Hi, we have a patrol operator for forests and pipelines that wants an electric hexacopter it can fly, and mend, by itself. It pays for every repair, and arms are what it breaks most. So one person should be able to change a damaged arm in the field with hand tools in ten minutes, and swap the battery with no tools at all. Plan on 400 aircraft a year. It's a premium tool, but not a money-no-object one.

It must carry 3 kg under the belly on four M4 screws on a 60 mm square, with room for a payload 150 mm tall. The usual load is a 0.6 kg camera pod under the chin: four M4 on a 45 mm square, with an 8-pin M12 socket in the middle. With the pod alone I want an hour in the air. Their stands take 1,400 mm between opposite motors, and their chargers are for 43.2 V packs. It has to stand under a 500 mm shelf in the van, and come apart so that no piece is longer than 900 mm with the propellers off. Aim for 9.5 kg ready to fly without payload. It works in showers, dust and 40 °C heat, and must survive a 1.5 m/s touchdown fully loaded. Put a red warning light on top.

Safety: a button on the body must make all drives dead before anyone reaches in. The ground station must also be able to cut the drives in flight, whatever the flight computer is doing, and the aircraft must still tell us where it came down. As for us, we build drones in light metal and plastics. We have no carbon lay-up and nobody trained for it, so don't count on either.

**Design reasoning**

## What an hour and 3 kg demand

Six motors on a 1,400 mm circle stand 700 mm apart, which caps the propellers. The 26 inch size, 660 mm, leaves about 40 mm between discs.

I size everything for 11.2 kg empty and 14.2 kg loaded. The pack alone takes 4.1 kg.

- **Hover with the camera pod (11.8 kg):** 19.3 N a rotor. Each 0.342 m² disc needs 19.3^1.5 / √(2 × 1.225 × 0.342) = 93 W ideally. At an assumed 57% overall efficiency, six take 975 W.
- **Energy:** 43.2 V × 24 Ah = 1,037 Wh, or 64 minutes to empty.
- **Full thrust:** 46 N a rotor, 276 N in all, against 139 N loaded weight.
- **Touchdown:** ½ × 14.2 × 1.5² = 16 J into the gear, plus the weight's work as it sinks.

## Three forks instead of six arms

| Choice | Taken | Alternative | Why it loses |
|---|---|---|---|
| Arms | three stems, each forking to two rotors | six straight arms | six couplings and six lead connectors to build, seal and check |
| Propeller | 26 inch | 24 inch | about 1,055 W, so 59 minutes |
| Branch wall | 0.8 mm | 1.5 mm | lifts the arm's bending towards 39 Hz, where the rotors hover |
| Battery way | from the stern | from below | the payload plate and its dampers hang there |

The price of a fork is that one bent branch takes two motors out of service until the fork is changed. A fork measures 700 + 87 = 787 mm over its motors, so it fits the van.

## A coupling that one person can undo

At full thrust two rotors bend the joint with 2 × 46 × 0.342 = 31.5 N·m. One rotor alone twists it with 46 × 0.35 = 16 N·m.

A hollow spigot, 28 mm across and 30 mm long, carries the bending. Even if the whole moment reached its O-ring groove, the stress there would be 31,500 / 1,043 = 30 MPa. Of the four M3 screws that hold it to the node, two take 92 × 333 / 67 = 457 N each; their preload must still be worked out. Two 4 mm dowels at 20 mm radius take the twist, about 400 N each. Both lie above the axis, so a fork goes in only one way up.

An M50 × 1.5 collar, tightened to 40 N·m with a pin spanner, pulls the faces together with roughly 40 / (0.2 × 0.05) = 4 kN. A set screw locks it. Power and signals join through a blind-mate connector on the axis, and the O-ring keeps rain out.

## Arms tuned below the rotors

The branch is an eight-sided tube, 24 × 28 mm. Full thrust at its ferrule gives 46 × 438 / 503 = 40 MPa, about a quarter of the alloy's yield, so vibration decides the wall and strength does not. With 0.8 mm, the stiffness 3EI/L³ is 17 N/mm. With about 0.5 kg at the motor that gives 30 Hz on a rigid root, and less on the real one.

The rotors hover at 2,130 to 2,400 rpm, or 35.5 to 40 Hz, above the arms' estimated 20 to 29 Hz. They still cross that band in spin-up and hard manoeuvres.

## Drives

Each propeller sits directly on an 8108 outrunner. Loaded hover needs 0.7 N·m against 1 N·m continuous. Full thrust needs 1.45 N·m against a 1.7 N·m peak, so it is for bursts only. At 100 rpm/V the pack allows 4,320 rpm unloaded, against the 3,400 needed; what a nearly empty pack leaves under load isn't worked out yet. Of its two 12 × 21 × 5 bearings, the lower one takes the 46 N pull, against a land in the motor's base.

The motor's screws pass through metal spacers in the pod's nylon roof and clamp a 2 mm aluminium plate. The speed controller lies on the pod's aluminium cover, which spreads its heat.

## Body, battery and landing gear

A 2 mm deck and top plate sandwich the stems. Two folded bulkheads reach down to the belly, where their screws take the gear and the payload dampers, so the shell is clamped rather than left to carry the frame. A cross bulkhead and two stern ties brace the bay against swaying.

The battery slides on ribs in the hull's floor, between low-friction strips on the bulkheads, 0.3 mm clear a side, into a blind-mate socket. The rear door folds down after two thumb screws.

Four ball dampers of 2.5 N/mm carry the payload: √(10,000 / 3) / 2π = 9 Hz, well below the rotors.

The gear's hoops are their own springs: 11 × 2.5 mm tube, bent to radii of 115 and 340 mm, a strain of at most 5.5 / 115 = 5%. I estimate 450 MPa in them at 1.6 m/s, against a yield of 503 MPa.

## Materials and processes

| Pieces | Material | Process | What it asks of the shape |
|---|---|---|---|
| Hull, canopy, door, pods | PA6-GF30 | injection moulding | even walls, draft, slides for vents and hatch |
| Dome | PC | injection moulding | gate hidden in its seat |
| Deck and other flat plates | 6061-T6 | laser cutting | flat outlines; clinched nuts or posts where they carry threads |
| Bulkheads, stern ties | 5052-H32 | laser, brake | 1.2 mm sheet, 1.2 mm inside bends |
| Stems, saddles | 6063-T6 | sawn extrusion | one section, drilled |
| Branches | 6063-T6 | sawn cold-drawn tube | 0.8 mm wall |
| Sockets, spigots, collars, ferrules | 6061-T6 | turning, then drilling, milling or broaching | round seats |
| Nodes | 6061-T6 | milling | faces reachable on an angle plate |
| Hoops, skids, skid plugs | 7075-T6 | bending, sawing, turning | no welds |
| Skid caps | PA6 | turning | blind bore |
| Seals, pads, filters | foam | die cutting | flat blanks |
| Power and beacon boards | FR4 | circuit-board making | flat outline, holes for the posts |

Without lay-up, moulded nylon makes the curved shells, and the moulds' cost is spread over 400 sets and 2,400 pods a year. Propellers, motors, controllers, pack, radio and connectors are bought.

## Wiring and the two stops

The pack has a drive output and a small standby output. Its main switch conducts only while two loops are closed: one through the arming button on the right flank, one through the radio's termination relay. Either cuts all six drives without the flight controller. After a radio cut, the standby output keeps the radio, flight controller, receiver and beacon alive. The receiver sends the position both to the flight controller and straight to a second input on the radio, or a dead flight controller would silence it. Its 5 V comes from a converter of its own on the power board, which a short in the flight controller cannot pull down.

Full thrust draws about 85 A from a 120 A pack. Each motor has its own fuse. Leads run inside stems and branches, with slack so that a pod's cover can come down 30 mm.

## Assembly and service

1. Rivet and bond the stems to the deck; add bulkheads, ties and electronics, then the top plate.
2. Fit the boards, then the hull with its gear, the payload plate and the canopy.
3. Build the forks separately, plug them in, lock the collars and fit the propellers.
4. Slide in the battery with the button out, and hang the door.

Forks, canopy and battery come off easily. A bent stem is a workshop job, because it is riveted and bonded.

## Check against the brief

| Target | Verdict |
|---|---|
| 3 kg payload | thrust is twice the loaded weight by calculation; to be tested |
| One hour with the pod | missed: 64 minutes to empty by estimate, with almost no reserve, and 51 with a fifth kept for landing; to be tested. The hour needs 975 / 0.8 = 1,219 Wh, so a pack of just over 28 Ah at the same 4.1 kg and in the same size of case, which will cost more; with that pack too it must land with a fifth left. Whether one is sold must still be checked, and whether 28 Ah is enough once the hover power has been measured and the draw of electronics and pod, which the 975 W leaves out, is added. The model still has the 24 Ah pack, and its release waits for the larger one. With 3 kg it takes about 1,300 W, so 48 minutes to empty |
| 9.5 kg empty | missed: about 11.2 kg, the price of metal arms and nylon shells. I see no cheap way to save 1.7 kg: is this weight acceptable? |
| 1,400 mm between motors | met, 2 × 700 mm |
| 500 mm height | met, 415 mm |
| 900 mm longest piece | met, 787 mm |
| 150 mm payload room | met standing, about 229 mm with 3 kg before the gear sags; room left in a hard touchdown to be tested |
| Payload and pod screws, M12 socket | met: M4 on squares of 60 and 45 mm, 8 pins |
| 43.2 V pack | met, 12 × 3.6 V |
| 1.5 m/s touchdown | to be tested; the hoops have little margin. A landing on one skid first must be worked out; past 503 MPa they need heavier tube |
| Arm change in ten minutes | pin spanner and hex key for a fork; to be timed. Missed for a bent stem: it must become removable, unless the buyer, still to be asked, accepts a workshop repair |
| Battery without tools | met, two thumb screws |
| Both stops | provided in the circuit; to be tested. A hand reaches the button only under the propellers, so the ground station opens the radio's relay after every landing and resets it only when everyone is clear. With the link lost that guard is gone: a release worked from outside the discs must be added. Both loops also hang on one solid-state switch, which can fail closed; it needs a second in series |
| Position after a cut | provided in the circuit, even if the flight controller itself has failed; to be tested |
| Showers, dust, 40 °C | seals, filters and drains provided; to be tested. How hot pack and controllers get at 40 °C isn't shown and must be calculated |
| Red light | met, under an 84 mm dome |
| Premium, within reason | not costed; parts, moulds and labour must be priced before release |

Two more things need watching. The arms' modes want a tap test, and any found at hover speed another branch wall. The compass may see about 11 µT from the wiring at full thrust, which can turn the heading by tens of degrees: the flight controller must correct it by the pack's current, or the compass must move.

design.py (build123d, millimetres) builds the pieces and their assembly, and ends with product, the parts list, where each made piece names the folder of its shop programs. Its other words: bodies: what moves as one, the first standing still; joins: how the copies of a body hold; joints: a tree, each at 0 in the pose drawn; cables: drawn only; order: each copy with the way it comes from, and how far; show: about six seconds of the product at work; carries: the load of its use; yearly: how many are made in a year; spec: the ratings, loads, sizes and flows of such a product; drives: what moves each axis; tools: tool points with their payload; balances: it walks, flies, swims or balances. Part 1 of 4:

FILE: design.py
"""Patrol hexacopter: a closed body with three stems, each of which forks to two rotors."""
import math
from functools import cache

from build123d import *


# ---- Layout. The nose points to -y; heights in the body count from the plane of the arms' axes.
ROTOR_R = 700
ARM_Z = 342
STEM_ANGLES = (330, 90, 210)
NODE_R = 286  # where the two branches of a fork meet
HALF_FORK = math.radians(30)  # from a stem to each of its rotors, about the centre
FORK_OUT, FORK_ASIDE = ROTOR_R * math.cos(HALF_FORK) - NODE_R, ROTOR_R * math.sin(HALF_FORK)
FORK_ANGLE = math.degrees(math.atan2(FORK_ASIDE, FORK_OUT))
FORK_SPAN = math.hypot(FORK_ASIDE, FORK_OUT)
GLUE, TUBE_GLUE = 0.1, 0.2  # bond lines; the wider one takes up the tubes' tolerance
M3_CLEAR, M3_LOOSE, M4_CLEAR, RIVET_HOLE = 3.4, 3.8, 4.5, 4.1
CLINCH = {3: (4.2, 6.3, 1.5), 4: (5.4, 7.9, 2)}  # thread: shank, body, height
INSERT_D, INSERT_L = 5, 8  # heat-set, M4
SEALING_WASHER, LARGE_WASHER = (3.2, 7, 0.5), (3.2, 9, 0.8)  # bore, outside, thickness
RIVET_D, MANDREL_D, RIVET_HEAD = 4, 2.45, (8.4, 0.59, 1.7, 5.8)  # head, its rim and crown, the set end

WALL, DRAFT = 1.8, 1
SEAL_T, SEAL_GAP, SEAL_W = 3, 2, 4  # closed-cell foam: as cut, as squeezed, width
SEAM, CHINE, BELLY, BILGE = 11, -32, -102, 3.5  # hull's rim, its knuckle, underside and its chamfer
SEAM_SEAL_T, SEAM_GAP, SEAM_SEAL_W = 5, 3.5, 5.5  # the foam in the seam: as cut, as squeezed, width; it takes up 1.4 of tolerance
RIM = SEAM + SEAM_GAP  # the canopy's
SKIRT_PLAY, SKIRT_T, SKIRT_LAP, SKIRT_LEDGE = 1, 1.5, 3, 4.5  # the canopy's skirt laps over the hull, centres on it and sheds the rain
NOSE, STERN, STERN_LEAN = -224, 146, math.tan(math.radians(0.7))
HULL_PLANS = (  # height, and the left half's corners (x, y, radius) from nose to stern
    (SEAM, ((42, NOSE, 14), (105, -110, 40), (114, -20, 0), (98, 85, 0), (98, STERN, 5))),
    (CHINE, ((41, -220, 14), (98, -108, 30), (104, -22, 0), (97, 85, 0), (97, STERN - (SEAM - CHINE) * STERN_LEAN, 4))),
    (BELLY + BILGE, ((76, -112, 14), (95, -100, 8), (96, -22, 0), (96, 85, 0), (96, STERN - (SEAM - BELLY - BILGE) * STERN_LEAN, 3))))
CROWN = (  # height, nose, stern, half width, per cent of the way from the rim's shape to an ellipse
    (RIM, NOSE, STERN, 114, 0), (17, -222, 144, 113, 22), (23, -217, 139, 111, 66), (30, -207, 126, 105, 95),
    (36, -194, 102, 96, 100), (42, -177, 68, 82, 100), (47, -160, 32, 66, 100), (51, -142, -2, 49, 100),
    (54, -122, -32, 32, 100), (55.6, -102, -56, 16, 100), (56.1, -86, -73, 5, 100))
MOUTH = (21.3, 24.9, -24.9)
SHOULDER = ((55, 52, 40, -30), (120, 31, 31, -27), (150, *MOUTH))  # radius, half width, top, bottom
TAIL = ((60, 36, 33, -26), (STERN, 27, 29, -25), (222, *MOUTH))
LAND_DRAFT, LAND_RAMP = 0.25, 4  # a land in each sleeve's mouth follows the stem's eight faces and squeezes its ring by 26 to 33%
STEM_SEAL_RS = [(TAIL if angle == 90 else SHOULDER)[-1][0] - SEAL_T - 0.5 for angle in STEM_ANGLES]
RECESS_Z, RECESS_PLAN = -58, ((20, -222, 6), (56, -108, 6))  # room for the camera pod in the chin
VENTS, VENT_PITCH, VENT_W, VENT_H, VENT_Z = 11, 6, 3.5, 15, -14
OUTLET_AT, OUTLET_L, OUTLET_W, OUTLET_ANGLE = (52, -184), 22, 7, 63
OUTLET_TOP, OUTLET_WALL, OUTLET_FILTER_T, OUTLET_GRIP = -32, 1.3, 5, 0.4  # each outlet rises in a coaming that holds a plug of open foam
DRAINS, DRAIN_D = ((28, -98), (28, 138)), 3  # for what rain the vents let in
HATCH_W, HATCH_TOP, HATCH_SILL = 153, -28.7, -98  # opening for the battery
RAIL_X, RAIL_W, RAIL_TO, STOP_L, STOP_H = (-56, 0, 56), 1.4, 135, 18, 14  # ribs that the battery slides on and stops against
BUTTON_AT, BUTTON_D = (130, -64), 8  # arming button in the right flank
PAYLOAD_SOCKET_Y, PAYLOAD_SOCKET_D = -146, 16
# The camera pod, which has dampers of its own, bolts to four M4 inserts on a square round its socket; ribs tie their bosses to the recess's sides
CAMERA_BOLTS, CAMERA_BOSS, CAMERA_RIB, CAMERA_RIB_HALVES = 45, (10, 11), (1.3, 6), (36, 50)
DOME_AT, DOME_TILT, DOME_D, DOME_H, DOME_WALL, DOME_HOLE, SEAT_FLARE = (0, -144, 44.5), 13, 84, 13, 2, 68, 25
CANOPY_SCREWS = ((52, -100, 25), (-52, -100, 25), (28, 94, 12), (-28, 94, 12))  # x, y, length
COLUMN_D, WELL_D, WELL_H = 7.6, 7.6, 10  # each screw lies sunk in a well and clamps a column to the top plate
DOOR_W, DOOR_TOP, DOOR_DEPTH, DOOR_NOTCH, DOOR_EDGE = 186, -3, 20, (28, -25.6), 2.5
GRIP_W, GRIP_H, GRIP_Z, GRIP_OUT = 178, 17, -43, 21
DOOR_SCREW_X, DOOR_SCREW_Z, DOOR_BOSS_D, DOOR_BOSS_OUT = 62, -16, 10, 8.5
THUMB_HEAD, THUMB_WAIST, THUMB_THREAD, THUMB_BUSH = (16, 7), 3, 6.5, (6.2, 10, 0.8)  # captive screw; its bush: barrel, flange, its height
HINGE_Y, HINGE_LEAF, HINGE_KNUCKLE, HINGE_SCREW = 145.6, (50, 14, 1.5), 5, (17, 9)  # under the stern
HINGE_NUT_HOLE = CLINCH[3][0]  # flanged inserts are melted in from inside, so that the screws draw their flanges on to the wall
FOAM_CORNER, FILTER, PAD, DOOR_PAD, PAD_GAP = 3, (66, 20, 3), (30, 18, 7), (100, 18, 9), 6.5
DECK_PAD_AT, DOOR_PAD_Z = (56, -54), -66  # two pads meet the battery in its last 33 mm, the door's presses it on its stops

# ---- Centre frame
STEM, STEM_WALL, STEM_FROM, STEM_L = (34, 42, 9), 1.2, 40, 220  # width, height, corner
STEM_RIVETS, LOBE_R, LOBE_HALF = (50, 112), 121, 10
DECK_T, SHEET_T, BEND_R = 2, 1.2, 1.2
DECK_TOP, TOP_UNDER = -STEM[1] / 2, STEM[1] / 2
DECK_UNDER, TOP_Z, FLOOR = DECK_TOP - DECK_T, TOP_UNDER + DECK_T, BELLY + WALL
WIRE_HOLE_D, DECK_HOLE_D, DECK_TO = 66, 56, 138
DECK_NOSE, TOP_NOSE = ((30, -190, 8), (62, -112, 12)), ((26, -151, 8), (60, -104, 8), (60, -58, 12))  # left half's corners (x, y, radius)
TOP_WAIST, TOP_WINDOW = ((62, -10, 20), (50, 40, 30), (36, 100, 8)), ((22, -130, 7), (44, -85, 7))
LEAD_WINDOW, FRONT_WINDOW = ((26, -162, 8), (38, -102, 8)), ((28, -70, 8), (28, -44, 8))
SIDE_WINDOW, PILOT_WINDOW = ((-70, -8, 8), (-28, 15, 8), (-28, 66, 8), (-70, 66, 8)), (34, 52, 8)
REAR_WINDOW, REAR_WINDOW_AT, INLET_NOTCH = (44, 22, 8), (48, 97), (30, 18, 4)
WEB_X, FLANGE_W, BOLT_X = 74.5, 15, 84
BULKHEAD_FROM, BULKHEAD_TO = -91.5, 120
BULKHEAD_SCREWS, BULKHEAD_WINDOWS, BULKHEAD_WINDOW, BULKHEAD_WINDOW_Z = (-80, -16, 112), (-52, 12, 76), (52, 48, 12), -63.5
GUIDE, GUIDE_ZS, GUIDE_LEAD_IN = (1.2, 190, 6), (-90.5, -36.5), 8  # slide strips on both webs leave the pack 0.3 a side; its contacts float by 0.5
BATTERY, BATTERY_Z, POWER_GAP = (146, 230, 68), -97.5, 1.5  # the pack stops short of its socket's flange
BATTERY_FRONT = STERN + DOOR_DEPTH - WALL - PAD_GAP - BATTERY[1]
POWER_Z, POWER_BODY, POWER_FLANGE, POWER_SCREW_X, POWER_PIN_X = -42, (30, 15, 18), (50, 17, 5), 20, 7
SENSE_PINS, SENSE_PIN_D, SENSE_PIN_L = (26, 3.6, 2, 4), 1.5, 7  # CAN and the standby feed on the left, two stop loops on the right; they mate last
# The cross bulkhead closes the bay in front and carries the socket; two ties brace the deck against the stern. It sways 0.1 for each g
BRACKET_W, BRACKET_FOOT, BRACKET_RIVET = 60, 19, (21, 11)  # the cross bulkhead's head flange
BRACKET_Y = BATTERY_FRONT - POWER_GAP - POWER_FLANGE[2]
CROSS_TOP, CROSS_FOOT, CROSS_FLANGE, CROSS_SCREW, CROSS_SCREW_ZS = -27, -96, 14, 8, (-34, -90)
CROSS_ARCH = (60, 67, -88)  # over the battery's stops: half width above and below, height
CROSS_WINDOWS = ((-48, -58, 30, 40), (0, -69, 46, 18), (48, -58, 30, 40))  # x, z, width, height
TIE_X, TIE_W, TIE_FOOT, TIE_H, TIE_SCREW_H, TIE_FOOT_SCREW = 45, 21, 19, 15, 8.5, (5.5, 12)
TIE_Y = STERN - WALL - (SEAM - DECK_TOP) * STERN_LEAN
# Hollow dampers: ball, its height, wall, the plate's hole, sleeve, free lift, the sleeve's flange
PILOT_DAMPER, PAYLOAD_DAMPER = (12, 9, 0.6, 9, 4.6, 1.2, 0.8), (20, 15, 1.2, 12, 6, 2.5, 1.5)
# The payload rides at 9 Hz with 3 kg, which sinks it by 3. After 4 of its 9 of travel a buffer in each ball takes over;
# the hardest touchdown, 700 N, uses 8 and stresses the plate's arms to 175 MPa
BUFFER_D, BUFFER_H = 12, 8
DAMPER_LIP, DAMPED_T = 1.5, 3  # both plates
# The flight controller has a damper at the middle of each side and its plate's mass far out: all six modes lie at 8 to 21 Hz
PILOT_BOX, PILOT_DAMPERS, PILOT_RIM, TAPE_T = (38, 55, 15), (26.5, 35), 7.5, 1
PILOT_AT, PILOT_NUT_ROOM = (BOLT_X - PILOT_DAMPERS[0], 41), 7.5  # the outer damper's nut lies in a hole of the bulkhead's flange
RADIO_Y, RADIO_BOX, RADIO_BASE, RADIO_SCREW_X = -178, (56, 36, 16), 12, 20
AERIAL_D, AERIAL_L, AERIAL_STUD, AERIAL_NUT = 9, 52, (6, 6), (8, 2)
NOSE_AERIAL, STERN_AERIAL, AERIAL_LUG = (-64, -128), (83, 131), 14  # both hang upright: in the right cheek, and in the open under the stern
COMPASS_AT, COMPASS_BOX = (-66, 122), (18, 22, 7)  # far from the battery's leads and tabs: they give it 4 uT in hover, 11 at full thrust
RECEIVER_Y, RECEIVER_D, RECEIVER_H, RECEIVER_SCREW_X = -72, 38, 11, 24
BOARD_T, BOARD_POST, HIGH_POST = 1.6, 8, 10
BOARD_SIZE, BOARD_HOLES, BOARD_HOLE_D = 76, 64, 3.2
BOARD_Z, HIGH_Z = TOP_UNDER + BOARD_POST, TOP_UNDER + HIGH_POST
ARM_POWER_R, ARM_POWER_ASIDE, ARM_SIGNAL_R, INLET_Y, INLET_HOLE, INLET_PLUG = 16.5, 3.6, 27, -30, 4.4, (24, 11, 20)
XT30, XT30_PITCH, XT30_HOLE, JST_UP = (10.2, 5.2, 20), 5, 1.8, (4.5, 10, 9)
# No two kinds of lead have the same plug: Micro-Fit 2 for the battery's voltage, JST XH 2 and PH 2 for 12 V, GH 2 and GH 6 for 5 V, GH 8 and PH 4 for signals
SIDE_PLUGS = {  # length, width, height, the plug's share of the length
    "radio": (17, 9.7, 5.6, 7), "payload": (13.5, 7.4, 6.1, 2), "beacon": (9, 6, 4.8, 2),
    "pilot power": (7, 10.8, 4.3, 3), "throttle": (7, 13.3, 4.3, 3), "receiver": (7, 5.8, 4.3, 3)}
BOARD_PORTS = {"radio": (-36.5, -20, 180), "payload": (-34, -9.5, 180), "beacon": (-33, 2, 180),  # x, y, heading
               "pilot power": (36, 19, 0), "throttle": (36, 2, 0), "receiver": (36, -13, 0)}
RADIO_PEG_D, RADIO_PEG_BACK = 3, 3.2  # the Micro-Fit header's peg, behind the middle of the mated pair
BEACON_Y, BEACON_D, BEACON_SCREW_X, BEACON_PORT = -142, 48, 19, (0, 18, 90)
PAYLOAD_Y, PAYLOAD_DAMPERS, PAYLOAD_BOLTS = 12, 84, 60
PAYLOAD_WAIST, PAYLOAD_WINDOW = (42, 12), (52, 32, 10)
CLIP_BASE, CLIP_EYE, CLIP_WALL = 12, (9, 6, 3), 1
CLIPS_AT = ((-55, -54, TOP_Z, 0), (17, -36, DECK_TOP, 0),  # x, y, z, lean: on the top plate, the deck and each bulkhead
            *((side * (WEB_X + SHEET_T), -20, -60, side * 90) for side in (1, -1)))

# ---- Coupling, counted along the stem from the joint face
NODE_BACK, NODE_FACE, NODE_H, NODE_EDGE, NODE_BACK_HALF, NODE_FACE_HALF = 13, 28, 40, 10, 24, 21
THREAD_D, THREAD_PITCH, FLANGE_L = 50, 1.5, 9
THREAD_PLAY = 0.1  # on the pitch diameter of spigot and collar each; the collar's hard anodising takes up 0.05
JOINT_R = NODE_R - NODE_BACK - FLANGE_L
SPIGOT_D, SPIGOT_L, SPIGOT_PLAY, PASSAGE_D, PILOT_D, PILOT_L = 28, 30, 0.04, 18, 26, 4
GROOVE_D, GROOVE_W, GROOVE_AT, ORING_CORD = 24.6, 2.65, 18, 2  # ISO 3601-2; squeezed by 15%, and fitted with silicone grease
MOUTH_D, MOUTH_ANGLE = 30, 15  # the O-ring's lead-in
MOUTH_L = (MOUTH_D - SPIGOT_D) / 2 / math.tan(math.radians(MOUTH_ANGLE))
SPIGOT_SCREW_R, SPIGOT_SINK, SPIGOT_NOSE = 19, (6, 3.3), 0.8
DOWEL_R, DOWEL_D, DOWEL_L, DOWEL_SEAT, DOWEL_HOLE = 20, 4, 20, 3.98, 4.1  # two dowels take the twist from node to socket
DOWEL_OUT, DOWEL_DEPTH = 6.5, 5  # they find the socket before the connector's pins do
DOWEL_ANGLES = (10, 170)  # both lie above the axis, so that a fork goes in only one way up
SOCKET_FLANGE_D, SOCKET_FLANGE_L, SOCKET_L, SOCKET_DEPTH = 48, 4, 38, 35
COLLAR_D, COLLAR_NOSE_D, COLLAR_BORE, COLLAR_LIP, COLLAR_GAP, COLLAR_BAND = 58, 54, 45.5, 2.5, 0.5, 8
LOCK_D, LOCK_L = 3, 5  # a set screw in the collar bears on the socket's flange
SPANNER_HOLES, SPANNER_D, THREAD_FROM = 4, 5.2, 1.5  # for the 5 mm pin of a spanner DIN 1810 B 58-62, which draws it up with 40 N m
SPANNER_Z = (THREAD_FROM - SOCKET_FLANGE_L) / 2
CONNECTOR_L, CONNECTOR_FACE, CONNECTOR_PIN, EAR = 15, 2, 6.5, (4.4, 1.2)
EAR_R, PLUG_EARS, RECEPTACLE_EARS = 11.25, (20, 160), (200, 340)  # two M2 clock and hold each half; they are tapped in one set-up with the dowels' holes
EAR_TAP_DEPTH, EAR_DRILL_DEPTH = 5.6, 7
FERRULE_D, FERRULE_L, FERRULE_SEAT_D, FERRULE_SEAT_L, FERRULE_RIVET = 46, 8, 33, 12, 22
NODE_BORE, NODE_PASSAGE_D, NODE_TAP_DEPTH, NODE_DRILL_DEPTH = 21, 26, 8, 10
LEAD_IN = 0.5

# ---- Branches, pods, rotors
BRANCH, BRANCH_WALL, BRANCH_L = (24, 28, 6), 0.8, 402  # cold-drawn tube, EN 754-8
BRANCH_FROM = NODE_FACE - FERRULE_SEAT_L
POD_R, POD_TOP, POD_UNDER, POD_BLEND, POD_NECK_HALF, POD_EDGE = 37.5, 18, -19, 28, 12.6, 2.5
POD_NECK = FORK_SPAN - BRANCH_FROM - BRANCH_L
NECK_TOP, NECK_UNDER, NECK_SLOPE_FROM, NECK_END_WALL, PLUG_L = 14.5, -16.7, 38, 2.5, 30
POD_RIVET = 12  # from the branch's end, underneath
COVER_POST, COVER_T, COVER_SCREW_R = 30, 1.5, 28
POD_ROOF = 2
MOTOR_SPACER = (4.3, 8, POD_ROOF)  # four in the pod's roof carry the pull of the motor's screws past the nylon
COVER_Z = POD_TOP - POD_ROOF - COVER_POST
MOTOR_PLATE, MOTOR_BOLT_D, LEAD_HOLE_X, GROMMET = (46, 2), 36, -27, (10, 7, 14, 2)  # hole, bore, flange, its height
ESC_BOX, ESC_X, ESC_SCREW_Y, ESC_PAD = (26, 46, 11), 9, 17, 0.5
ESC_PLUG_L, PHASE_YS, SUPPLY_Y = 10, (-5.5, 0, 5.5), 14.5
MOTOR_D, MOTOR_H, BASE_D, BELL_FROM, BELL_TO, STATOR_D, SHAFT_D = 87, 28, 72, 7, 23, 80, 12
TEETH, POLES, SPOKES, TOOTH_R, TOOTH, CORE_Z, CORE_H = 24, 28, 6, 30, (18, 3), 14, 8
BEARING_D, BEARING_W, BEARING_ZS, TUBE_D, TUBE_TOP = 21, 5, (2, 14), 26, 19  # 6801
BEARING_LAND_D = 19  # both outer rings seat on a land between them, which takes the rotor's thrust
PROP_BOLT_D, PROP_PILOT_D, HUB_D, HUB_T, CLAMP_D, CLAMP_T = 23, 6, 32, 6, 32, 1.5
BLADE_EDGE, CAMBER = 0.9, 0.04
# The branches' thin wall keeps the arms' first nine modes at 20 to 29 Hz, and this flat pitch the rotors a fifth above them: they hover at 35.5 Hz
# unladen and 40 Hz with 3 kg, and reach 29 Hz only at two thirds of the unladen hover thrust
BLADE = (  # 26 x 7 inch: radius, leading and trailing edge from the axis, their heights, thickness
    (0, 19, 19, 0, 0, 5.6), (15, 19, 19, 0, 0, 5.6), (30, 19, 19, 0, 0, 5.6), (50, 19, 21, 0.5, -1.5, 5.6),
    (75, 21, 26, 2.5, -4.5, 5.6), (100, 23, 32, 5, -7, 5.6), (130, 26, 37, 6.5, -7, 5.5), (160, 28, 40, 7, -5, 5.2),
    (190, 30, 41, 8, -2.5, 4.8), (220, 31, 39, 9.5, 0.5, 4.3), (250, 31, 33, 12, 5, 3.6), (275, 30, 24, 14.5, 9, 2.9),
    (297, 28, 13, 17.5, 14.5, 2.2), (313, 25, 4, 20, 19, 1.7), (324, 19, -2, 22, 21.5, 1.3), (330, 13, -6, 23, 23, 1.2))

# ---- Landing gear. Its tubes are the springs, in 7075-T6, which yields at 503 MPa. In a touchdown at 1.6 m/s with 14.2 kg and no lift left, the
# hoops reach 450 MPa on slick ground, and the skids with their plugs 400 MPa on gripping ground
HOOP_D, HOOP_WALL, HOOP_HALF, HOOP_YS = 11, 2.5, 99, (-75, 100)
HOOP_BENDS = ((115, 60), (340, 22))  # radius and angle, from the belly down
LINER_WALL, LINER_SQUEEZED = 1, 0.8  # rubber between hoop, saddle and belly
SADDLE_R = HOOP_D / 2 + LINER_SQUEEZED
HOOP_Z, FOOT_IN = ARM_Z + BELLY - SADDLE_R, 5.5  # each foot stands on the flat floor of a socket in its plug
SKID_D, SKID_WALL, SKID_L = 20, 1, 532
PIN_D, PIN_CLEAR = 3, 3.5  # the pin grips in the plug alone, and passes freely through skid and foot
# A plug holds each foot square and bridges its hole. It goes in dry on a setting rod, whose pips grip and clock it by a cross hole and whose
# collar stops on the skid's end. Foot and pin then lock it, and epoxy is injected round its waist until it shows at the far port
SKID_PLUG_D, SKID_PLUG_L, SKID_PLUG_BORE = SKID_D - 2 * SKID_WALL - 2 * GLUE, 56, (14, 15)
WAIST_D, WAIST_L, WAIST_RAMP = 17.5, 40, 1
SETTING_HOLE, GLUE_PORT = (3, 24), (2, 12)  # diameter, and distance from the foot
CAP_D, CAP_L, CAP_DEPTH, CAP_EDGE = 39, 34, 24, 2
KEY_D, KEY_W, KEY_AT = 21.5, 2.5, 10  # a groove that keys the glue to the nylon
SKID_Z = CAP_D / 2
SADDLE_L, SADDLE_HALF, SADDLE_SCREW, SADDLE_EAR, SADDLE_CROWN = 16, 15.5, 11.5, 3, SADDLE_R + 2
KNEE, SHIN = (math.radians(a) for a in (HOOP_BENDS[0][1], HOOP_BENDS[0][1] + HOOP_BENDS[1][1]))
ANKLE_X = HOOP_HALF + HOOP_BENDS[0][0] * math.sin(KNEE) + HOOP_BENDS[1][0] * (math.sin(SHIN) - math.sin(KNEE))
ANKLE_Z = HOOP_Z - HOOP_BENDS[0][0] * (1 - math.cos(KNEE)) - HOOP_BENDS[1][0] * (math.cos(KNEE) - math.cos(SHIN))
FOOT_L = (ANKLE_Z - SKID_Z) / math.sin(SHIN) + FOOT_IN
SKID_X, SPLAY = ANKLE_X + (FOOT_L - FOOT_IN) * math.cos(SHIN), 90 - math.degrees(SHIN)

UP, DOWN = (Align.CENTER, Align.CENTER, Align.MIN), (Align.CENTER, Align.CENTER, Align.MAX)
SLOPE = math.tan(math.radians(DRAFT))
ASTERN = Plane((0, 0, 0), x_dir=(-1, 0, 0), z_dir=(0, 1, 0))  # z runs aft, y is up


# ================================================================ Outlines
def level(z):
    return Plane.XY.offset(z)


def polar(radius, angle):
    return radius * math.cos(math.radians(angle)), radius * math.sin(math.radians(angle))


def both(half):
    """The corners of a symmetric outline from those at +x."""
    return [*half, *((-x, *rest) for x, *rest in half[::-1])]


def outline(corners, inset=0.0, plane=Plane.XY):
    """A face through corners (x, y) or (x, y, radius), given anticlockwise, with its edges moved in by inset."""
    points, turns, edges = [Vector(c[:2]) for c in corners], [], []
    for k, point in enumerate(points):
        into, out = (point - points[k - 1]).normalized(), (points[(k + 1) % len(points)] - point).normalized()
        turn = math.atan2(into.cross(out).Z, into.dot(out))
        corner = point + (Vector(-into.Y, into.X) - into * math.tan(turn / 2)) * inset
        radius = corners[k][2] - inset * math.copysign(1, turn) if any(corners[k][2:]) else 0
        reach = radius * math.tan(abs(turn) / 2)
        turns.append((corner - into * reach, into, corner + out * reach))
    for k, (start, way, end) in enumerate(turns):
        edges.append(Edge.make_line(turns[k - 1][2], start))
        if (end - start).length > 1e-6:
            edges.append(Edge.make_tangent_arc(start, way, end))
    return plane * Face(Wire(edges))


def octagon(width, height, corner):
    return both([(width / 2 - corner, -height / 2), (width / 2, corner - height / 2), (width / 2, height / 2 - corner),
                 (width / 2 - corner, height / 2)])


def oblong(width, height, radius, y=0):
    return both([(width / 2, y - height / 2, radius), (width / 2, y + height / 2, radius)])


def turned(profile):
    """A solid of revolution about z from corners (diameter, z)."""
    with BuildPart() as solid:
        with BuildSketch(Plane.XZ):
            Polygon(*[(d / 2, z) for d, z in profile], align=None)
        revolve(axis=Axis.Z)
    return solid.part


# ================================================================ Shells
def fairing(angle, upper, inset):
    """The half of the sleeve round a stem that belongs to the canopy (upper) or to the hull; it runs 3 past the seam."""
    rows, sections = TAIL if angle == 90 else SHOULDER, []
    for radius, half, top, bottom in rows:
        swell, last = top - rows[-1][2], radius == rows[-1][0]
        if upper:
            corners = [(half + 3, RIM - 3), (half - (top - RIM) + 0.35 * swell, top, 4 + 1.3 * swell)]
        else:
            corners = [(half - 11.5 - 0.3 * swell, bottom, 4 + swell / 2), (half - 0.4, bottom + 11.4, 4 + swell / 2), (half, SEAM + 3)]
        lean = SLOPE * last * (1 if upper else -1)
        plane = Plane((radius + lean * SEAM + last * inset / 10, 0, 0), x_dir=(0, 1, 0), z_dir=(1, 0, lean))
        sections.append(outline(both(corners), inset, Plane(Rot(0, 0, angle) * plane.location)))
    with BuildPart() as sleeve:
        loft(sections)
    return sleeve.part


@cache
def hull_body(inset):
    """The hull's skin, filled; with an inset, the room inside it."""
    (_, rim), (chine_z, chine), (bilge_z, bilge) = HULL_PLANS
    *bow, (x, y, radius) = bilge
    belly = [*bow, (x, y + BILGE * (1 - STERN_LEAN) - 0.3 * inset, radius + BILGE)]  # the stern stays flat to its foot, for the door's seal
    with BuildPart() as body:
        loft([outline(both(rim), inset, level(SEAM)), outline(both(chine), inset, level(chine_z + 0.7 * inset)),
              outline(both(bilge), inset, level(bilge_z + 0.7 * inset)), outline(both(belly), BILGE + 0.7 * inset, level(BELLY + inset))], ruled=True)
        for angle in STEM_ANGLES:
            add(fairing(angle, False, inset))
        split(bisect_by=level(SEAM), keep=Keep.BOTTOM)
        loft([outline(both(RECESS_PLAN), -inset, level(RECESS_Z + inset)), outline(both(RECESS_PLAN), -inset - 2, level(BELLY - 5))], ruled=True,
             mode=Mode.SUBTRACT)
    return body.part


@cache
def mouth_lands():
    """A ring for each sleeve's mouth, which is kept out of the room in hull and canopy. Its sides have draft, and it runs out inward in a ramp."""
    low, top = STEM[0] / 2 + SEAL_GAP, STEM[1] / 2 + SEAL_GAP
    high, facet = low + LAND_DRAFT, (STEM[0] + STEM[1]) / 2 - STEM[2] + SEAL_GAP * math.sqrt(2)
    land = both([(facet - top, -top), (low, low - facet), (high, facet - high), (facet - top, top)])
    with BuildPart() as rings:
        for angle, radius in zip(STEM_ANGLES, STEM_SEAL_RS):
            seat = Plane(Rot(0, 0, angle) * Plane.YZ.offset(radius).location)
            extrude(outline(land, -2 * LAND_RAMP, seat.offset(-LAND_RAMP)), 3 * LAND_RAMP, dir=seat.z_dir)
            loft([outline(land, -1.5 * LAND_RAMP, seat.offset(-LAND_RAMP)), outline(land, 0, seat), outline(land, 0, seat.offset(2 * LAND_RAMP))],
                 ruled=True, mode=Mode.SUBTRACT)
    return rings.part


def vent_slots():
    with BuildPart() as slots:
        for k in range(VENTS):
            plane = Plane.XZ * Pos((k - (VENTS - 1) / 2) * VENT_PITCH, VENT_Z)
            loft([outline(oblong(VENT_W, VENT_H, 1), d * SLOPE, Plane(plane).offset(-NOSE - d)) for d in (-2, 8)], ruled=True)
    return slots.part


OUTLETS = [Location((side * OUTLET_AT[0], OUTLET_AT[1], OUTLET_TOP), (0, 0, side * OUTLET_ANGLE)) for side in (-1, 1)]


def outlet_ducts(out):
    """The way through both outlets, with its sides moved outward; it widens downward, for draft."""
    with BuildPart() as ducts:
        for place in OUTLETS:
            with BuildSketch(place):
                SlotOverall(OUTLET_L + 2 * out, OUTLET_W + 2 * out)
            extrude(amount=BELLY - OUTLET_TOP, taper=-DRAFT)
    return ducts.part


HATCH_PLAN = oblong(HATCH_W, HATCH_TOP - HATCH_SILL, 3, (HATCH_TOP + HATCH_SILL) / 2)
DOOR_SCREWS = [(side * DOOR_SCREW_X, DOOR_SCREW_Z) for side in (-1, 1)]
DOOR_DRAFT = 0.3
STERN_FACE = Plane((0, 0, -SEAM * STERN_LEAN), x_dir=(1, 0, 0), z_dir=(0, -STERN_LEAN, 1))  # as the door sees it
HINGE = Pos(0, HINGE_Y, BELLY)
FLAP = HINGE * Location((0, 0, -HINGE_KNUCKLE / 2), (math.degrees(DOOR_DRAFT / (DOOR_DEPTH - DOOR_EDGE)), 0, 0)) * Pos(0, 0, HINGE_KNUCKLE / 2)
HINGE_SCREWS = [leaf * Pos(side * HINGE_SCREW[0], way * HINGE_SCREW[1]) for leaf, way in ((HINGE, -1), (FLAP, 1)) for side in (-1, 1)]
TIE_SEATS = [ASTERN.offset(STERN).location * STERN_FACE.location * Pos(side * TIE_X, DECK_TOP + TIE_SCREW_H) for side in (1, -1)]
CAMERA_SPOTS = [(i * CAMERA_BOLTS / 2, PAYLOAD_SOCKET_Y + j * CAMERA_BOLTS / 2) for j in (-1, 1) for i in (-1, 1)]
FLAP_HOLES = [ASTERN.offset(STERN).location.inverse() * place for place in HINGE_SCREWS[2:]]  # as the door sees them


def hatch():
    with BuildPart() as opening:
        loft([outline(HATCH_PLAN, -d * SLOPE, ASTERN.offset(STERN + d)) for d in (-6, 2)], ruled=True)
    return opening.part


def battery_stop():
    """A gusset whose upright edge stands on y = 0."""
    with BuildPart() as stop:
        loft([outline(oblong(RAIL_W, STOP_L, 0, -STOP_L / 2), 0, level(FLOOR - WALL / 2)),
              outline(oblong(RAIL_W, 3, 0, -1.5), 0.15, level(FLOOR + STOP_H))], ruled=True)
    return stop.part


def camera_mount():
    """Four blind bosses on the recess's roof, and the ribs between them."""
    (d, height), (thick, tall), roof = CAMERA_BOSS, CAMERA_RIB, RECESS_Z + WALL / 2
    ribs = [*((0, y, 2 * half, thick) for (_, y), half in zip(CAMERA_SPOTS[::2], CAMERA_RIB_HALVES)),
            *((x, PAYLOAD_SOCKET_Y, thick, CAMERA_BOLTS) for x, _ in CAMERA_SPOTS[:2])]
    with BuildPart() as mount:
        with Locations(*[(x, y, roof) for x, y in CAMERA_SPOTS]):
            Cone(d / 2 + height * SLOPE, d / 2, height - WALL / 2, align=UP)
        for x, y, width, length in ribs:
            loft([outline(oblong(width, length, 0, y), rise * SLOPE, Plane((x, 0, roof + rise))) for rise in (0, tall + WALL / 2)], ruled=True)
    return mount.part


FLOOR_SCREWS = [y + side * SADDLE_SCREW for y in HOOP_YS for side in (-1, 1)] + [PAYLOAD_Y + side * PAYLOAD_DAMPERS / 2 for side in (-1, 1)]
FLANK_TOP, FLANK_FOOT = (Vector(-plan[-1][0], 0, z) for z, plan in HULL_PLANS[1:])
FLANK_WAY = (FLANK_TOP - FLANK_FOOT).normalized()
BUTTON_SEAT = Plane(FLANK_FOOT + FLANK_WAY * ((BUTTON_AT[1] - FLANK_FOOT.Z) / FLANK_WAY.Z) + Vector(0, BUTTON_AT[0], 0),
                    x_dir=(0, 1, 0), z_dir=FLANK_WAY.cross(Vector(0, 1, 0)))


@cache
def moulded_hull():
    with BuildPart() as hull:
        add(hull_body(0))
        add(hull_body(WALL) - mouth_lands(), mode=Mode.SUBTRACT)
        with BuildSketch(level(FLOOR - WALL / 2)):
            with Locations(*[(x, BATTERY_FRONT) for x in RAIL_X]):
                Rectangle(RAIL_W, RAIL_TO - BATTERY_FRONT, align=(Align.CENTER, Align.MIN))
        extrude(amount=BATTERY_Z - FLOOR + WALL / 2)
        with Locations(*[(x, BATTERY_FRONT) for x in RAIL_X]):
            add(battery_stop())
        with Locations(ASTERN.offset(STERN + DOOR_BOSS_OUT)), Locations(*DOOR_SCREWS):  # blind bosses for the door's inserts
            Cone(DOOR_BOSS_D / 2 + 0.15, DOOR_BOSS_D / 2, DOOR_BOSS_OUT + WALL, align=DOWN)
            Cylinder(INSERT_D / 2, INSERT_L + 1, align=DOWN, mode=Mode.SUBTRACT)
        add(camera_mount())
        with Locations(*[(x, y, RECESS_Z) for x, y in CAMERA_SPOTS]):
            Cylinder(INSERT_D / 2, INSERT_L + 1, align=UP, mode=Mode.SUBTRACT)
        add(outlet_ducts(OUTLET_WALL) & hull_body(WALL / 2))
        add([vent_slots(), hatch(), outlet_ducts(0)], mode=Mode.SUBTRACT)
        with BuildSketch(level(BELLY - 1)):
            with Locations(*[(side * BOLT_X, y) for side in (-1, 1) for y in FLOOR_SCREWS]):
                Circle(M3_LOOSE / 2)
            with Locations((0, PAYLOAD_SOCKET_Y)):
                Circle(PAYLOAD_SOCKET_D / 2 + 0.1)
            with Locations(*DRAINS):
                Circle(DRAIN_D / 2)
            with Locations(STERN_AERIAL):
                Circle(AERIAL_STUD[0] / 2 + 0.1)
            with Locations(*[(place.position.X, place.position.Y) for place in HINGE_SCREWS[:2]]):
                Circle(HINGE_NUT_HOLE / 2)
        extrude(amount=HATCH_TOP - BELLY, mode=Mode.SUBTRACT)
    return hull.part


def make_hull():
    with BuildPart() as hull:
        add(moulded_hull())
        with Locations(BUTTON_SEAT):
            Cylinder(BUTTON_D / 2 + 0.1, 4 * WALL, mode=Mode.SUBTRACT)
        with Locations(*TIE_SEATS):
            Cylinder(M3_CLEAR / 2, 4 * WALL, mode=Mode.SUBTRACT)
    return hull.part


def crown(inset, even=64):
    """The canopy's dome: the hull's rim, drawn in level by level to an ellipse."""
    rim = outline(both([(x, y, radius or 150) for x, y, radius in HULL_PLANS[0][1]])).outer_wire()
    first, rings, sections = rim.param_at_point((0, NOSE, 0)), [], []
    corners = rim.edges().filter_by(GeomType.CIRCLE).sort_by(Axis.Y)[-2:]
    tight = [(rim.param_at_point(arc @ 0.5) - first + k * arc.length / rim.length) % 1 for arc in corners for k in (-2, -1, -0.5, 0, 0.5, 1, 2)]
    steps = sorted(tight + [k / even for k in range(even) if min(abs(k / even - step) for step in tight) > 0.4 / even])  # close at the corners
    points, count = [rim.position_at((first + step) % 1) for step in steps], len(steps)
    rays = [Vector(p.X / CROWN[0][3], (2 * p.Y - NOSE - STERN) / (STERN - NOSE)) for p in points]
    for z, nose, stern, half, rounding in CROWN:  # the corners fall in early, the flats fill out late
        shape = [ray + (ray.normalized() - ray) * (rounding / 100) ** (1 if ray.length > 1 else 3) for ray in rays]
        rings.append([Vector(p.X * half, (nose + stern + p.Y * (stern - nose)) / 2, z) for p in shape])
    for k, ring in enumerate(rings):
        inward = [Vector(0, 0, 1).cross(ring[(i + 1) % count] - ring[i - 1]).normalized() for i in range(count)]
        rises = [above - below for above, below in zip(rings[min(k + 1, len(rings) - 1)], rings[max(k - 1, 0)])]
        slopes = [math.atan2(rise.Z, rise.dot(way)) for rise, way in zip(rises, inward)]
        drop = inset * math.cos(sum(slopes) / count) if k else 0
        ring = [p - Vector(0, 0, drop) + way * (inset - drop * math.cos(slope)) / math.sin(slope) for p, way, slope in zip(ring, inward, slopes)]
        sections.append(Face(Wire([Edge.make_spline(ring, periodic=True, parameters=[*steps, 1])])))
    with BuildPart() as dome:
        loft(sections)
    return dome.part


DOME_SEAT = Location(DOME_AT, (DOME_TILT, 0, 0))


@cache
def canopy_body(inset):
    """The canopy's skin, filled; with an inset, the room inside it."""
    flare, seat_d = math.tan(math.radians(SEAT_FLARE)), DOME_D + 4 * GLUE + 1.3 * inset
    with BuildPart() as body:
        add(crown(inset))
        for angle in STEM_ANGLES:
            add(fairing(angle, True, inset))
        split(bisect_by=level(RIM), keep=Keep.TOP)
        with Locations(DOME_SEAT * Pos(0, 0, -inset)):
            Cone(seat_d / 2, seat_d / 2 + 20 * flare, 20, align=UP, mode=Mode.SUBTRACT)
    return body.part


CANOPY_NUTS = [(x, y) for x, y, _ in CANOPY_SCREWS]
CANOPY_SEATS = [(x, y, TOP_UNDER - CLINCH[3][2] + length - SEALING_WASHER[2]) for x, y, length in CANOPY_SCREWS]


@cache
def rim_corners():
    """The corners of the hull's rim, those of its sleeves among them."""
    rim = hull_body(0).faces().filter_by(Plane.XY).sort_by(Axis.Z)[-1]
    sharp = [(corner.X, corner.Y, 0) for corner in rim.vertices() - rim.edges().filter_by(GeomType.CIRCLE).vertices()]
    return sorted(sharp + [corner for corner in both(HULL_PLANS[0][1]) if corner[2]], key=lambda corner: math.atan2(corner[1], corner[0]))


def rim_plan(out, z=0):
    """The hull's rim from above, filled, with its edge moved outward."""
    return outline(rim_corners(), -out, level(z))


def rim_block(out, low, high):
    """What lies within that line from low to high; it draws in upward, for draft."""
    with BuildPart() as block:
        loft([rim_plan(out, low), rim_plan(out - (high - low) * SLOPE, high)], ruled=True)
    return block.part


@cache
def canopy_skirt():
    """The skirt, and the ledge inside it that backs the seal."""
    foot, ledge = SEAM - SKIRT_LAP, SKIRT_PLAY - SKIRT_LEDGE
    with BuildPart() as skirt:
        add(rim_block(SKIRT_PLAY + SKIRT_T + 0.1, foot, RIM + SKIRT_T))
        add(rim_block(-WALL / 2, RIM + SKIRT_T, RIM + 14) & canopy_body(WALL / 2))
        add([rim_block(SKIRT_PLAY + 0.15, foot, RIM), rim_block(ledge, RIM, RIM + 14)], mode=Mode.SUBTRACT)
        with Locations((0, 0, RIM)), PolarLocations(JOINT_R / 2, 3, STEM_ANGLES[0]):
            Box(JOINT_R, STEM[0] + 2 * SEAL_GAP, STEM[1], mode=Mode.SUBTRACT)
    return skirt.part


@cache
def make_canopy():
    well, cup = WELL_D + 2 * WELL_H * SLOPE, WELL_D + 2 * WALL
    with BuildPart() as canopy:
        add(canopy_body(0))
        add(canopy_body(WALL) - mouth_lands(), mode=Mode.SUBTRACT)
        add(canopy_skirt())
        for x, y, seat in CANOPY_SEATS:
            draft, top = (seat - TOP_Z) * SLOPE * 1.2, seat + WELL_H
            column = turned([(0, TOP_Z), (COLUMN_D, TOP_Z), (COLUMN_D + draft, seat - WALL), (cup, seat - WALL), (well + 2 * WALL, top), (0, top)])
            bore = turned([(0, TOP_Z), (M3_LOOSE + draft, TOP_Z), (M3_LOOSE, seat), (WELL_D, seat), (well, top), (0, top)])
            add(column.moved(Pos(x, y)) & canopy_body(WALL / 2))
            add(bore.moved(Pos(x, y)), mode=Mode.SUBTRACT)
        with Locations(DOME_AT):
            Cone(DOME_HOLE / 2 - 0.5, DOME_HOLE / 2 + 0.5, 40, mode=Mode.SUBTRACT)
    return canopy.part


def make_dome():
    foot, edge = DOME_D / 2 - 5.5, 1
    with BuildPart() as dome:
        with BuildSketch(Plane.XZ):
            with BuildLine():
                Polyline((foot, 0), (DOME_D / 2, 0), (DOME_D / 2, edge))
                TangentArc((0, DOME_H), (DOME_D / 2, edge), tangent=(1, 0))
                Line((0, DOME_H), (0, DOME_H - DOME_WALL))
                TangentArc((0, DOME_H - DOME_WALL), (foot - 0.3, edge + 1), tangent=(1, 0))
                Line((foot - 0.3, edge + 1), (foot, 0))
            make_face()
        revolve(axis=Axis.Z)
    return dome.part


@cache
def seam_seals():
    """The three stretches of the hull's rim between the stems, from right to left."""
    with BuildSketch() as strips:
        add(rim_plan(SKIRT_PLAY))
        add(rim_plan(SKIRT_PLAY - SEAM_SEAL_W), mode=Mode.SUBTRACT)
        with PolarLocations(JOINT_R / 2, 3, STEM_ANGLES[0]):
            Rectangle(JOINT_R, STEM[0] + 2 * SEAL_GAP, mode=Mode.SUBTRACT)
    return strips.faces().sort_by(Axis.X)


def make_nose_seal():
    with BuildPart() as seal:  # on the ledge inside the canopy's skirt
        extrude(seam_seals()[1], SEAM_SEAL_T, dir=(0, 0, 1))
    return seal.part


def make_flank_seal():
    with BuildPart() as seal:
        extrude(seam_seals()[2], SEAM_SEAL_T, dir=(0, 0, 1))
    return seal.part


def make_stem_seal():
    with BuildPart() as seal:  # round a stem, in the mouth of its sleeve
        with BuildSketch():
            add(outline(octagon(*STEM)))
            offset(amount=SEAL_T)
            add(outline(octagon(*STEM)), mode=Mode.SUBTRACT)
        extrude(amount=SEAL_T)
    return seal.part


def foam_block(size):
    with BuildPart() as block:
        with BuildSketch():
            RectangleRounded(size[0], size[1], FOAM_CORNER)
        extrude(amount=size[2])
    return block.part


def make_vent_filter():
    return foam_block(FILTER)


def make_outlet_filter():
    with BuildPart() as plug:
        with BuildSketch():
            SlotOverall(OUTLET_L + 2 * OUTLET_GRIP, OUTLET_W + 2 * OUTLET_GRIP)
        extrude(amount=OUTLET_FILTER_T)
    return plug.part


def make_battery_pad():
    return foam_block(PAD)


def make_door_pad():
    return foam_block(DOOR_PAD)


DOOR_PLAN = both([(DOOR_W / 2, BELLY, 6), (DOOR_W / 2, DOOR_TOP, 8), (DOOR_NOTCH[0] + 1, DOOR_TOP, 5),
                  (DOOR_NOTCH[0], DOOR_NOTCH[1] + 9, 4), (DOOR_NOTCH[0] - 9, DOOR_NOTCH[1], 4)])


@cache
def door_body(inset):
    """The door lies with its outside up, over the stern at z = 0; y is the aircraft's height."""
    grip, top = oblong(GRIP_W, GRIP_H, 5, GRIP_Z), DOOR_DEPTH + GRIP_OUT
    with BuildPart() as body:
        loft([outline(DOOR_PLAN, inset), outline(DOOR_PLAN, inset + DOOR_DRAFT, level(DOOR_DEPTH - DOOR_EDGE - 0.4 * inset)),
              outline(DOOR_PLAN, 0.4 * inset + DOOR_EDGE, level(DOOR_DEPTH - inset))], ruled=True)
        loft([outline(grip, inset, level(DOOR_DEPTH - 4)), outline(grip, inset + 0.5, level(top - 1.5 - 0.4 * inset)),
              outline(grip, 0.4 * inset + 2, level(top - inset))], ruled=True)
    return body.part


@cache
def moulded_door():
    reach = DOOR_DEPTH - DOOR_BOSS_OUT
    with BuildPart() as door:
        add(door_body(0))
        add(door_body(WALL), mode=Mode.SUBTRACT)
        split(bisect_by=STERN_FACE.offset(SEAL_GAP), keep=Keep.TOP)
        with Locations(*[(x, y, DOOR_BOSS_OUT) for x, y in DOOR_SCREWS]):  # posts that bear on the hull's bosses and set the seal's squeeze
            Cone(DOOR_BOSS_D / 2 - 0.2, DOOR_BOSS_D / 2, reach - WALL / 2, align=UP)
            Cylinder(THUMB_BUSH[0] / 2, reach, align=UP, mode=Mode.SUBTRACT)
    return door.part


def make_door():
    with BuildPart() as door:
        add(moulded_door())
        with Locations(*FLAP_HOLES):
            Cylinder(HINGE_NUT_HOLE / 2, 3 * WALL, mode=Mode.SUBTRACT)
    return door.part


def make_door_seal():
    with BuildPart() as seal:  # on the stern, under the door's rim
        with BuildSketch():
            add(outline(DOOR_PLAN))
            add([outline(DOOR_PLAN, SEAL_W), outline(HATCH_PLAN)], mode=Mode.SUBTRACT)
        extrude(amount=SEAL_T)
    return seal.part


# ================================================================ Centre frame
def lobe():
    """The two corners of a plate's tongue along the left stem."""
    return [(*tuple(Vector(LOBE_R, side * LOBE_HALF).rotate(Axis.Z, STEM_ANGLES[0]))[:2], 5) for side in (-1, 1)]


RIVET_SPOTS = [polar(r, angle) for angle in STEM_ANGLES for r in STEM_RIVETS]
BRACKET_RIVETS = [(side * BRACKET_RIVET[0], BRACKET_Y - BRACKET_RIVET[1]) for side in (-1, 1)]
DECK_SCREWS = [(side * BOLT_X, y) for side in (1, -1) for y in BULKHEAD_SCREWS]
PILOT_HOLES = [(i * PILOT_DAMPERS[0], j * PILOT_DAMPERS[1]) for i, j in ((1, 0), (0, 1), (-1, 0), (0, -1))]
PILOT_SPOTS = [(PILOT_AT[0] + x, PILOT_AT[1] + y) for x, y in PILOT_HOLES]
TIE_SPOTS = [(side * TIE_X + k * TIE_FOOT_SCREW[0], TIE_Y - TIE_FOOT_SCREW[1]) for side in (-1, 1) for k in (-1, 1)]
CROSS_SPOTS = [(BRACKET_Y - CROSS_SCREW, z) for z in CROSS_SCREW_ZS]
RADIO_SCREWS = [(side * RADIO_SCREW_X, RADIO_Y) for side in (-1, 1)]
BOARD_SCREWS = [(i * BOARD_HOLES / 2, j * BOARD_HOLES / 2) for i in (-1, 1) for j in (-1, 1)]
HIGH_SCREWS = [(side * x, y) for x, y in ((RECEIVER_SCREW_X, RECEIVER_Y), (BEACON_SCREW_X, BEACON_Y)) for side in (-1, 1)]
PAYLOAD_SPOTS = [(i * BOLT_X, j * PAYLOAD_DAMPERS / 2) for i in (-1, 1) for j in (-1, 1)]
PAYLOAD_NUTS = [(i * PAYLOAD_BOLTS / 2, j * PAYLOAD_BOLTS / 2) for i in (-1, 1) for j in (-1, 1)]


def make_deck():
    edge = WEB_X + FLANGE_W + 1
    with BuildPart() as deck:
        with BuildSketch():
            add(outline(both([*DECK_NOSE, (edge, BULKHEAD_FROM - 1.5, 8), (edge, -76, 6), *lobe(), (edge, -34, 10), (edge, DECK_TO, 8)])))
            with Locations((NOSE_AERIAL[0] + AERIAL_LUG / 2, NOSE_AERIAL[1])):
                SlotCenterToCenter(AERIAL_LUG, AERIAL_LUG)
            Circle(DECK_HOLE_D / 2, mode=Mode.SUBTRACT)
            for window in (both(LEAD_WINDOW), both(FRONT_WINDOW), SIDE_WINDOW):
                add(outline(window), mode=Mode.SUBTRACT)
            with Locations(PILOT_AT):
                RectangleRounded(*PILOT_WINDOW, mode=Mode.SUBTRACT)
            with Locations(*both([REAR_WINDOW_AT])):
                RectangleRounded(*REAR_WINDOW, mode=Mode.SUBTRACT)
        extrude(amount=DECK_T)
        for spots, d in ((RIVET_SPOTS + BRACKET_RIVETS, RIVET_HOLE), (DECK_SCREWS, M3_CLEAR),
                         (PILOT_SPOTS + RADIO_SCREWS + TIE_SPOTS, CLINCH[3][0]), ([NOSE_AERIAL], AERIAL_STUD[0] + 0.2)):
            with Locations(*spots):
                Hole(d / 2)
    return deck.part


def make_top_plate():
    with BuildPart() as plate:
        with BuildSketch():
            add(outline(both([*TOP_NOSE, *lobe(), *TOP_WAIST, (LOBE_HALF, LOBE_R, 5)])))
            Circle(WIRE_HOLE_D / 2, mode=Mode.SUBTRACT)
            with Locations((0, INLET_Y)):
                RectangleRounded(*INLET_NOTCH, mode=Mode.SUBTRACT)
            add(outline(both(TOP_WINDOW)), mode=Mode.SUBTRACT)
        extrude(amount=DECK_T)
        for spots, d in ((RIVET_SPOTS, RIVET_HOLE), (CANOPY_NUTS + BOARD_SCREWS + HIGH_SCREWS, CLINCH[3][0])):
            with Locations(*spots):
                Hole(d / 2)
    return plate.part


def bent(points):
    """The section of a sheet whose outside runs anticlockwise through points, with bends between the ends."""
    with BuildSketch() as section:
        with BuildLine():
            FilletPolyline(*points, radius=BEND_R + SHEET_T)
            offset(amount=SHEET_T, side=Side.LEFT)
        make_face()
    return section.sketch

@cache
def make_left_bulkhead():
    tip = WEB_X + FLANGE_W
    with BuildPart() as wall:
        extrude(Plane.XZ.offset(-BULKHEAD_FROM) * bent([(tip, DECK_UNDER), (WEB_X, DECK_UNDER), (WEB_X, FLOOR), (tip, FLOOR)]),
                BULKHEAD_TO - BULKHEAD_FROM, dir=(0, 1, 0))
        with BuildSketch(Plane.YZ.offset(WEB_X)):
            with Locations(*[(y, BULKHEAD_WINDOW_Z) for y in BULKHEAD_WINDOWS]):
                RectangleRounded(*BULKHEAD_WINDOW)
            with Locations(*CROSS_SPOTS):
                Circle(M3_CLEAR / 2)
        extrude(amount=SHEET_T, mode=Mode.SUBTRACT)
        with Locations(*[(BOLT_X, y, FLOOR) for y in FLOOR_SCREWS], *[(BOLT_X, y, DECK_UNDER) for y in BULKHEAD_SCREWS]):
            Cylinder(CLINCH[3][0] / 2, 4 * SHEET_T, mode=Mode.SUBTRACT)
        with Locations((*PILOT_SPOTS[0], DECK_UNDER)):
            Cylinder(PILOT_NUT_ROOM / 2, 4 * SHEET_T, mode=Mode.SUBTRACT)
    return wall.part


def make_right_bulkhead():
    with BuildPart() as wall:
        add(make_left_bulkhead())
        mirror(about=Plane.YZ, mode=Mode.REPLACE)
    return wall.part


def cross_openings():
    """What is cut out of the cross bulkhead's web; y is the aircraft's height."""
    above, below, height = CROSS_ARCH
    with BuildSketch() as openings:
        with Locations((0, POWER_Z)):
            RectangleRounded(POWER_BODY[0] + 0.6, POWER_BODY[1] + 0.6, 2)
            with GridLocations(2 * POWER_SCREW_X, 0, 2, 1):
                Circle(M3_CLEAR / 2)
        for x, z, width, tall in CROSS_WINDOWS:
            with Locations((x, z)):
                RectangleRounded(width, tall, 8)
        add(outline(both([(below, CROSS_FOOT), (above, height, 4)])))
    return openings.sketch


def make_cross_bulkhead():
    tip = BRACKET_Y - CROSS_FLANGE
    with BuildPart() as wall:
        extrude(level(CROSS_FOOT) * bent(both([(WEB_X, tip), (WEB_X, BRACKET_Y)])), CROSS_TOP - CROSS_FOOT, dir=(0, 0, 1))
        extrude(Plane.YZ * bent([(BRACKET_Y, CROSS_TOP), (BRACKET_Y, DECK_UNDER), (BRACKET_Y - BRACKET_FOOT, DECK_UNDER)]), BRACKET_W / 2, both=True)
        extrude(Plane.XZ.offset(-BRACKET_Y) * cross_openings(), SHEET_T, dir=(0, -1, 0), mode=Mode.SUBTRACT)
        with Locations(*[(x, y, DECK_UNDER) for x, y in BRACKET_RIVETS]):
            Cylinder(RIVET_HOLE / 2, 4 * SHEET_T, mode=Mode.SUBTRACT)
        with Locations(Plane.YZ), Locations(*CROSS_SPOTS):
            Cylinder(CLINCH[3][0] / 2, 2 * BOLT_X, mode=Mode.SUBTRACT)
    return wall.part


def make_stern_tie():
    with BuildPart() as tie:  # its foot lies on z = 0, and its back leans with the stern
        extrude(Plane.YZ * bent([(-TIE_FOOT, 0), (0, 0), (TIE_H * STERN_LEAN, TIE_H)]), TIE_W / 2, both=True)
        with Locations((0, -TIE_FOOT_SCREW[1])), GridLocations(2 * TIE_FOOT_SCREW[0], 0, 2, 1):
            Cylinder(M3_CLEAR / 2, 4 * SHEET_T, mode=Mode.SUBTRACT)
        with Locations(Plane((0, TIE_SCREW_H * STERN_LEAN, TIE_SCREW_H), z_dir=(0, 1, -STERN_LEAN))):
            Cylinder(CLINCH[3][0] / 2, 4 * SHEET_T, mode=Mode.SUBTRACT)
    return tie.part


def make_pilot_plate():
    with BuildPart() as plate:
        with BuildSketch():
            RectangleRounded(*[2 * (reach + PILOT_RIM) for reach in PILOT_DAMPERS], PILOT_RIM)
            RectangleRounded(20, 36, 6, mode=Mode.SUBTRACT)
            with Locations(*PILOT_HOLES):
                Circle(PILOT_DAMPER[3] / 2, mode=Mode.SUBTRACT)
        extrude(amount=DAMPED_T)
    return plate.part


def make_payload_plate():
    x, y = BOLT_X + 10, PAYLOAD_DAMPERS / 2 + 10
    with BuildPart() as plate:
        with BuildSketch():
            quarter = [(*PAYLOAD_WAIST, 8), (x, y - 20, 8), (x, y + 1, 10), (PAYLOAD_BOLTS / 2, y - 10, 30)]
            add(outline(both([*((a, -b, radius) for a, b, radius in quarter[::-1]), *quarter])))
            RectangleRounded(*PAYLOAD_WINDOW, mode=Mode.SUBTRACT)
        extrude(amount=DAMPED_T)
        with Locations(*PAYLOAD_SPOTS):
            Hole(PAYLOAD_DAMPER[3] / 2)
        with Locations(*PAYLOAD_NUTS):  # four M4 on a 60 square take the payload
            Hole(CLINCH[4][0] / 2)
    return plate.part


def make_power_board():
    with BuildPart() as board:
        with BuildSketch():
            RectangleRounded(BOARD_SIZE, BOARD_SIZE, 5)
            with Locations(*BOARD_SCREWS):
                Circle(BOARD_HOLE_D / 2, mode=Mode.SUBTRACT)
            with PolarLocations(ARM_POWER_R, 3, STEM_ANGLES[0]), GridLocations(XT30_PITCH, 2 * ARM_POWER_ASIDE, 2, 2):
                Circle(XT30_HOLE / 2, mode=Mode.SUBTRACT)
            with Locations((0, INLET_Y)), GridLocations(2 * POWER_PIN_X, 0, 2, 1):
                Circle(INLET_HOLE / 2, mode=Mode.SUBTRACT)
            with Locations(Vector(BOARD_PORTS["radio"][:2]) - Vector(polar(RADIO_PEG_BACK, BOARD_PORTS["radio"][2]))):
                Circle(RADIO_PEG_D / 2, mode=Mode.SUBTRACT)
        extrude(amount=BOARD_T)
    return board.part


def make_beacon_board():
    with BuildPart() as board:
        with BuildSketch():
            Circle(BEACON_D / 2)
            with GridLocations(2 * BEACON_SCREW_X, 0, 2, 1):
                Circle(BOARD_HOLE_D / 2, mode=Mode.SUBTRACT)
        extrude(amount=BOARD_T)
    return board.part


# ================================================================ Stems, couplings and forks: z runs outward, y is up
DOWELS, PLUG_SCREWS, RECEPTACLE_SCREWS = ([polar(radius, angle) for angle in angles]
                                          for radius, angles in ((DOWEL_R, DOWEL_ANGLES), (EAR_R, PLUG_EARS), (EAR_R, RECEPTACLE_EARS)))


def make_stem():
    with BuildPart() as stem:
        extrude(outline(octagon(*STEM)) - outline(octagon(*STEM), STEM_WALL), STEM_L, dir=(0, 0, 1))
        with Locations(*[(0, 0, r - STEM_FROM) for r in STEM_RIVETS]):
            Cylinder(RIVET_HOLE / 2, 2 * STEM[1], rotation=(90, 0, 0), mode=Mode.SUBTRACT)
    return stem.part


def make_socket():
    with BuildPart() as socket:
        Cylinder(SOCKET_FLANGE_D / 2, SOCKET_FLANGE_L, align=DOWN)
        extrude(outline(octagon(*STEM), STEM_WALL + TUBE_GLUE), SOCKET_L, dir=(0, 0, -1))
        chamfer(socket.faces().sort_by(Axis.Z)[0].edges(), LEAD_IN)
        add(turned([(0, 0), (MOUTH_D, 0), (SPIGOT_D, -MOUTH_L), (SPIGOT_D, -SOCKET_DEPTH), (PASSAGE_D, -SOCKET_DEPTH), (PASSAGE_D, -SOCKET_L),
                    (0, -SOCKET_L)]), mode=Mode.SUBTRACT)
        with Locations(*DOWELS):
            Cylinder(DOWEL_HOLE / 2, SOCKET_FLANGE_L, align=DOWN, mode=Mode.SUBTRACT)
        with Locations(*[(x, y, -SOCKET_DEPTH) for x, y in RECEPTACLE_SCREWS]):
            Cylinder(1, SOCKET_L - SOCKET_DEPTH, align=DOWN, mode=Mode.SUBTRACT)
    return socket.part


COLLAR_FROM, COLLAR_TO, COLLAR_RELIEF = -SOCKET_FLANGE_L - COLLAR_LIP, FLANGE_L - COLLAR_GAP, THREAD_D + 0.5
LOCK_SEAT, LOCK_WALL = Plane.XZ.offset(COLLAR_D / 2) * Pos(0, -SOCKET_FLANGE_L / 2), (COLLAR_D - COLLAR_RELIEF) / 2
SPANNER_SEATS = [Rot(0, 0, (k + 0.5) * 360 / SPANNER_HOLES) * Pos(COLLAR_D / 2, 0, SPANNER_Z) * Plane.YZ.location for k in range(SPANNER_HOLES)]


def make_collar():
    with BuildPart() as collar:
        add(turned([(COLLAR_BORE, COLLAR_FROM), (COLLAR_D - 3, COLLAR_FROM), (COLLAR_D, COLLAR_FROM + 1.5), (COLLAR_D, COLLAR_FROM + COLLAR_BAND),
                    (COLLAR_NOSE_D, COLLAR_TO), (THREAD_D, COLLAR_TO), (THREAD_D, THREAD_FROM), (COLLAR_RELIEF, THREAD_FROM),
                    (COLLAR_RELIEF, -SOCKET_FLANGE_L), (COLLAR_BORE, -SOCKET_FLANGE_L)]))
        with Locations(LOCK_SEAT):
            Cylinder(LOCK_D / 2, LOCK_L, align=DOWN, mode=Mode.SUBTRACT)
        with Locations(*SPANNER_SEATS):
            Cylinder(SPANNER_D / 2, LOCK_WALL + 1, align=DOWN, mode=Mode.SUBTRACT)
    return collar.part
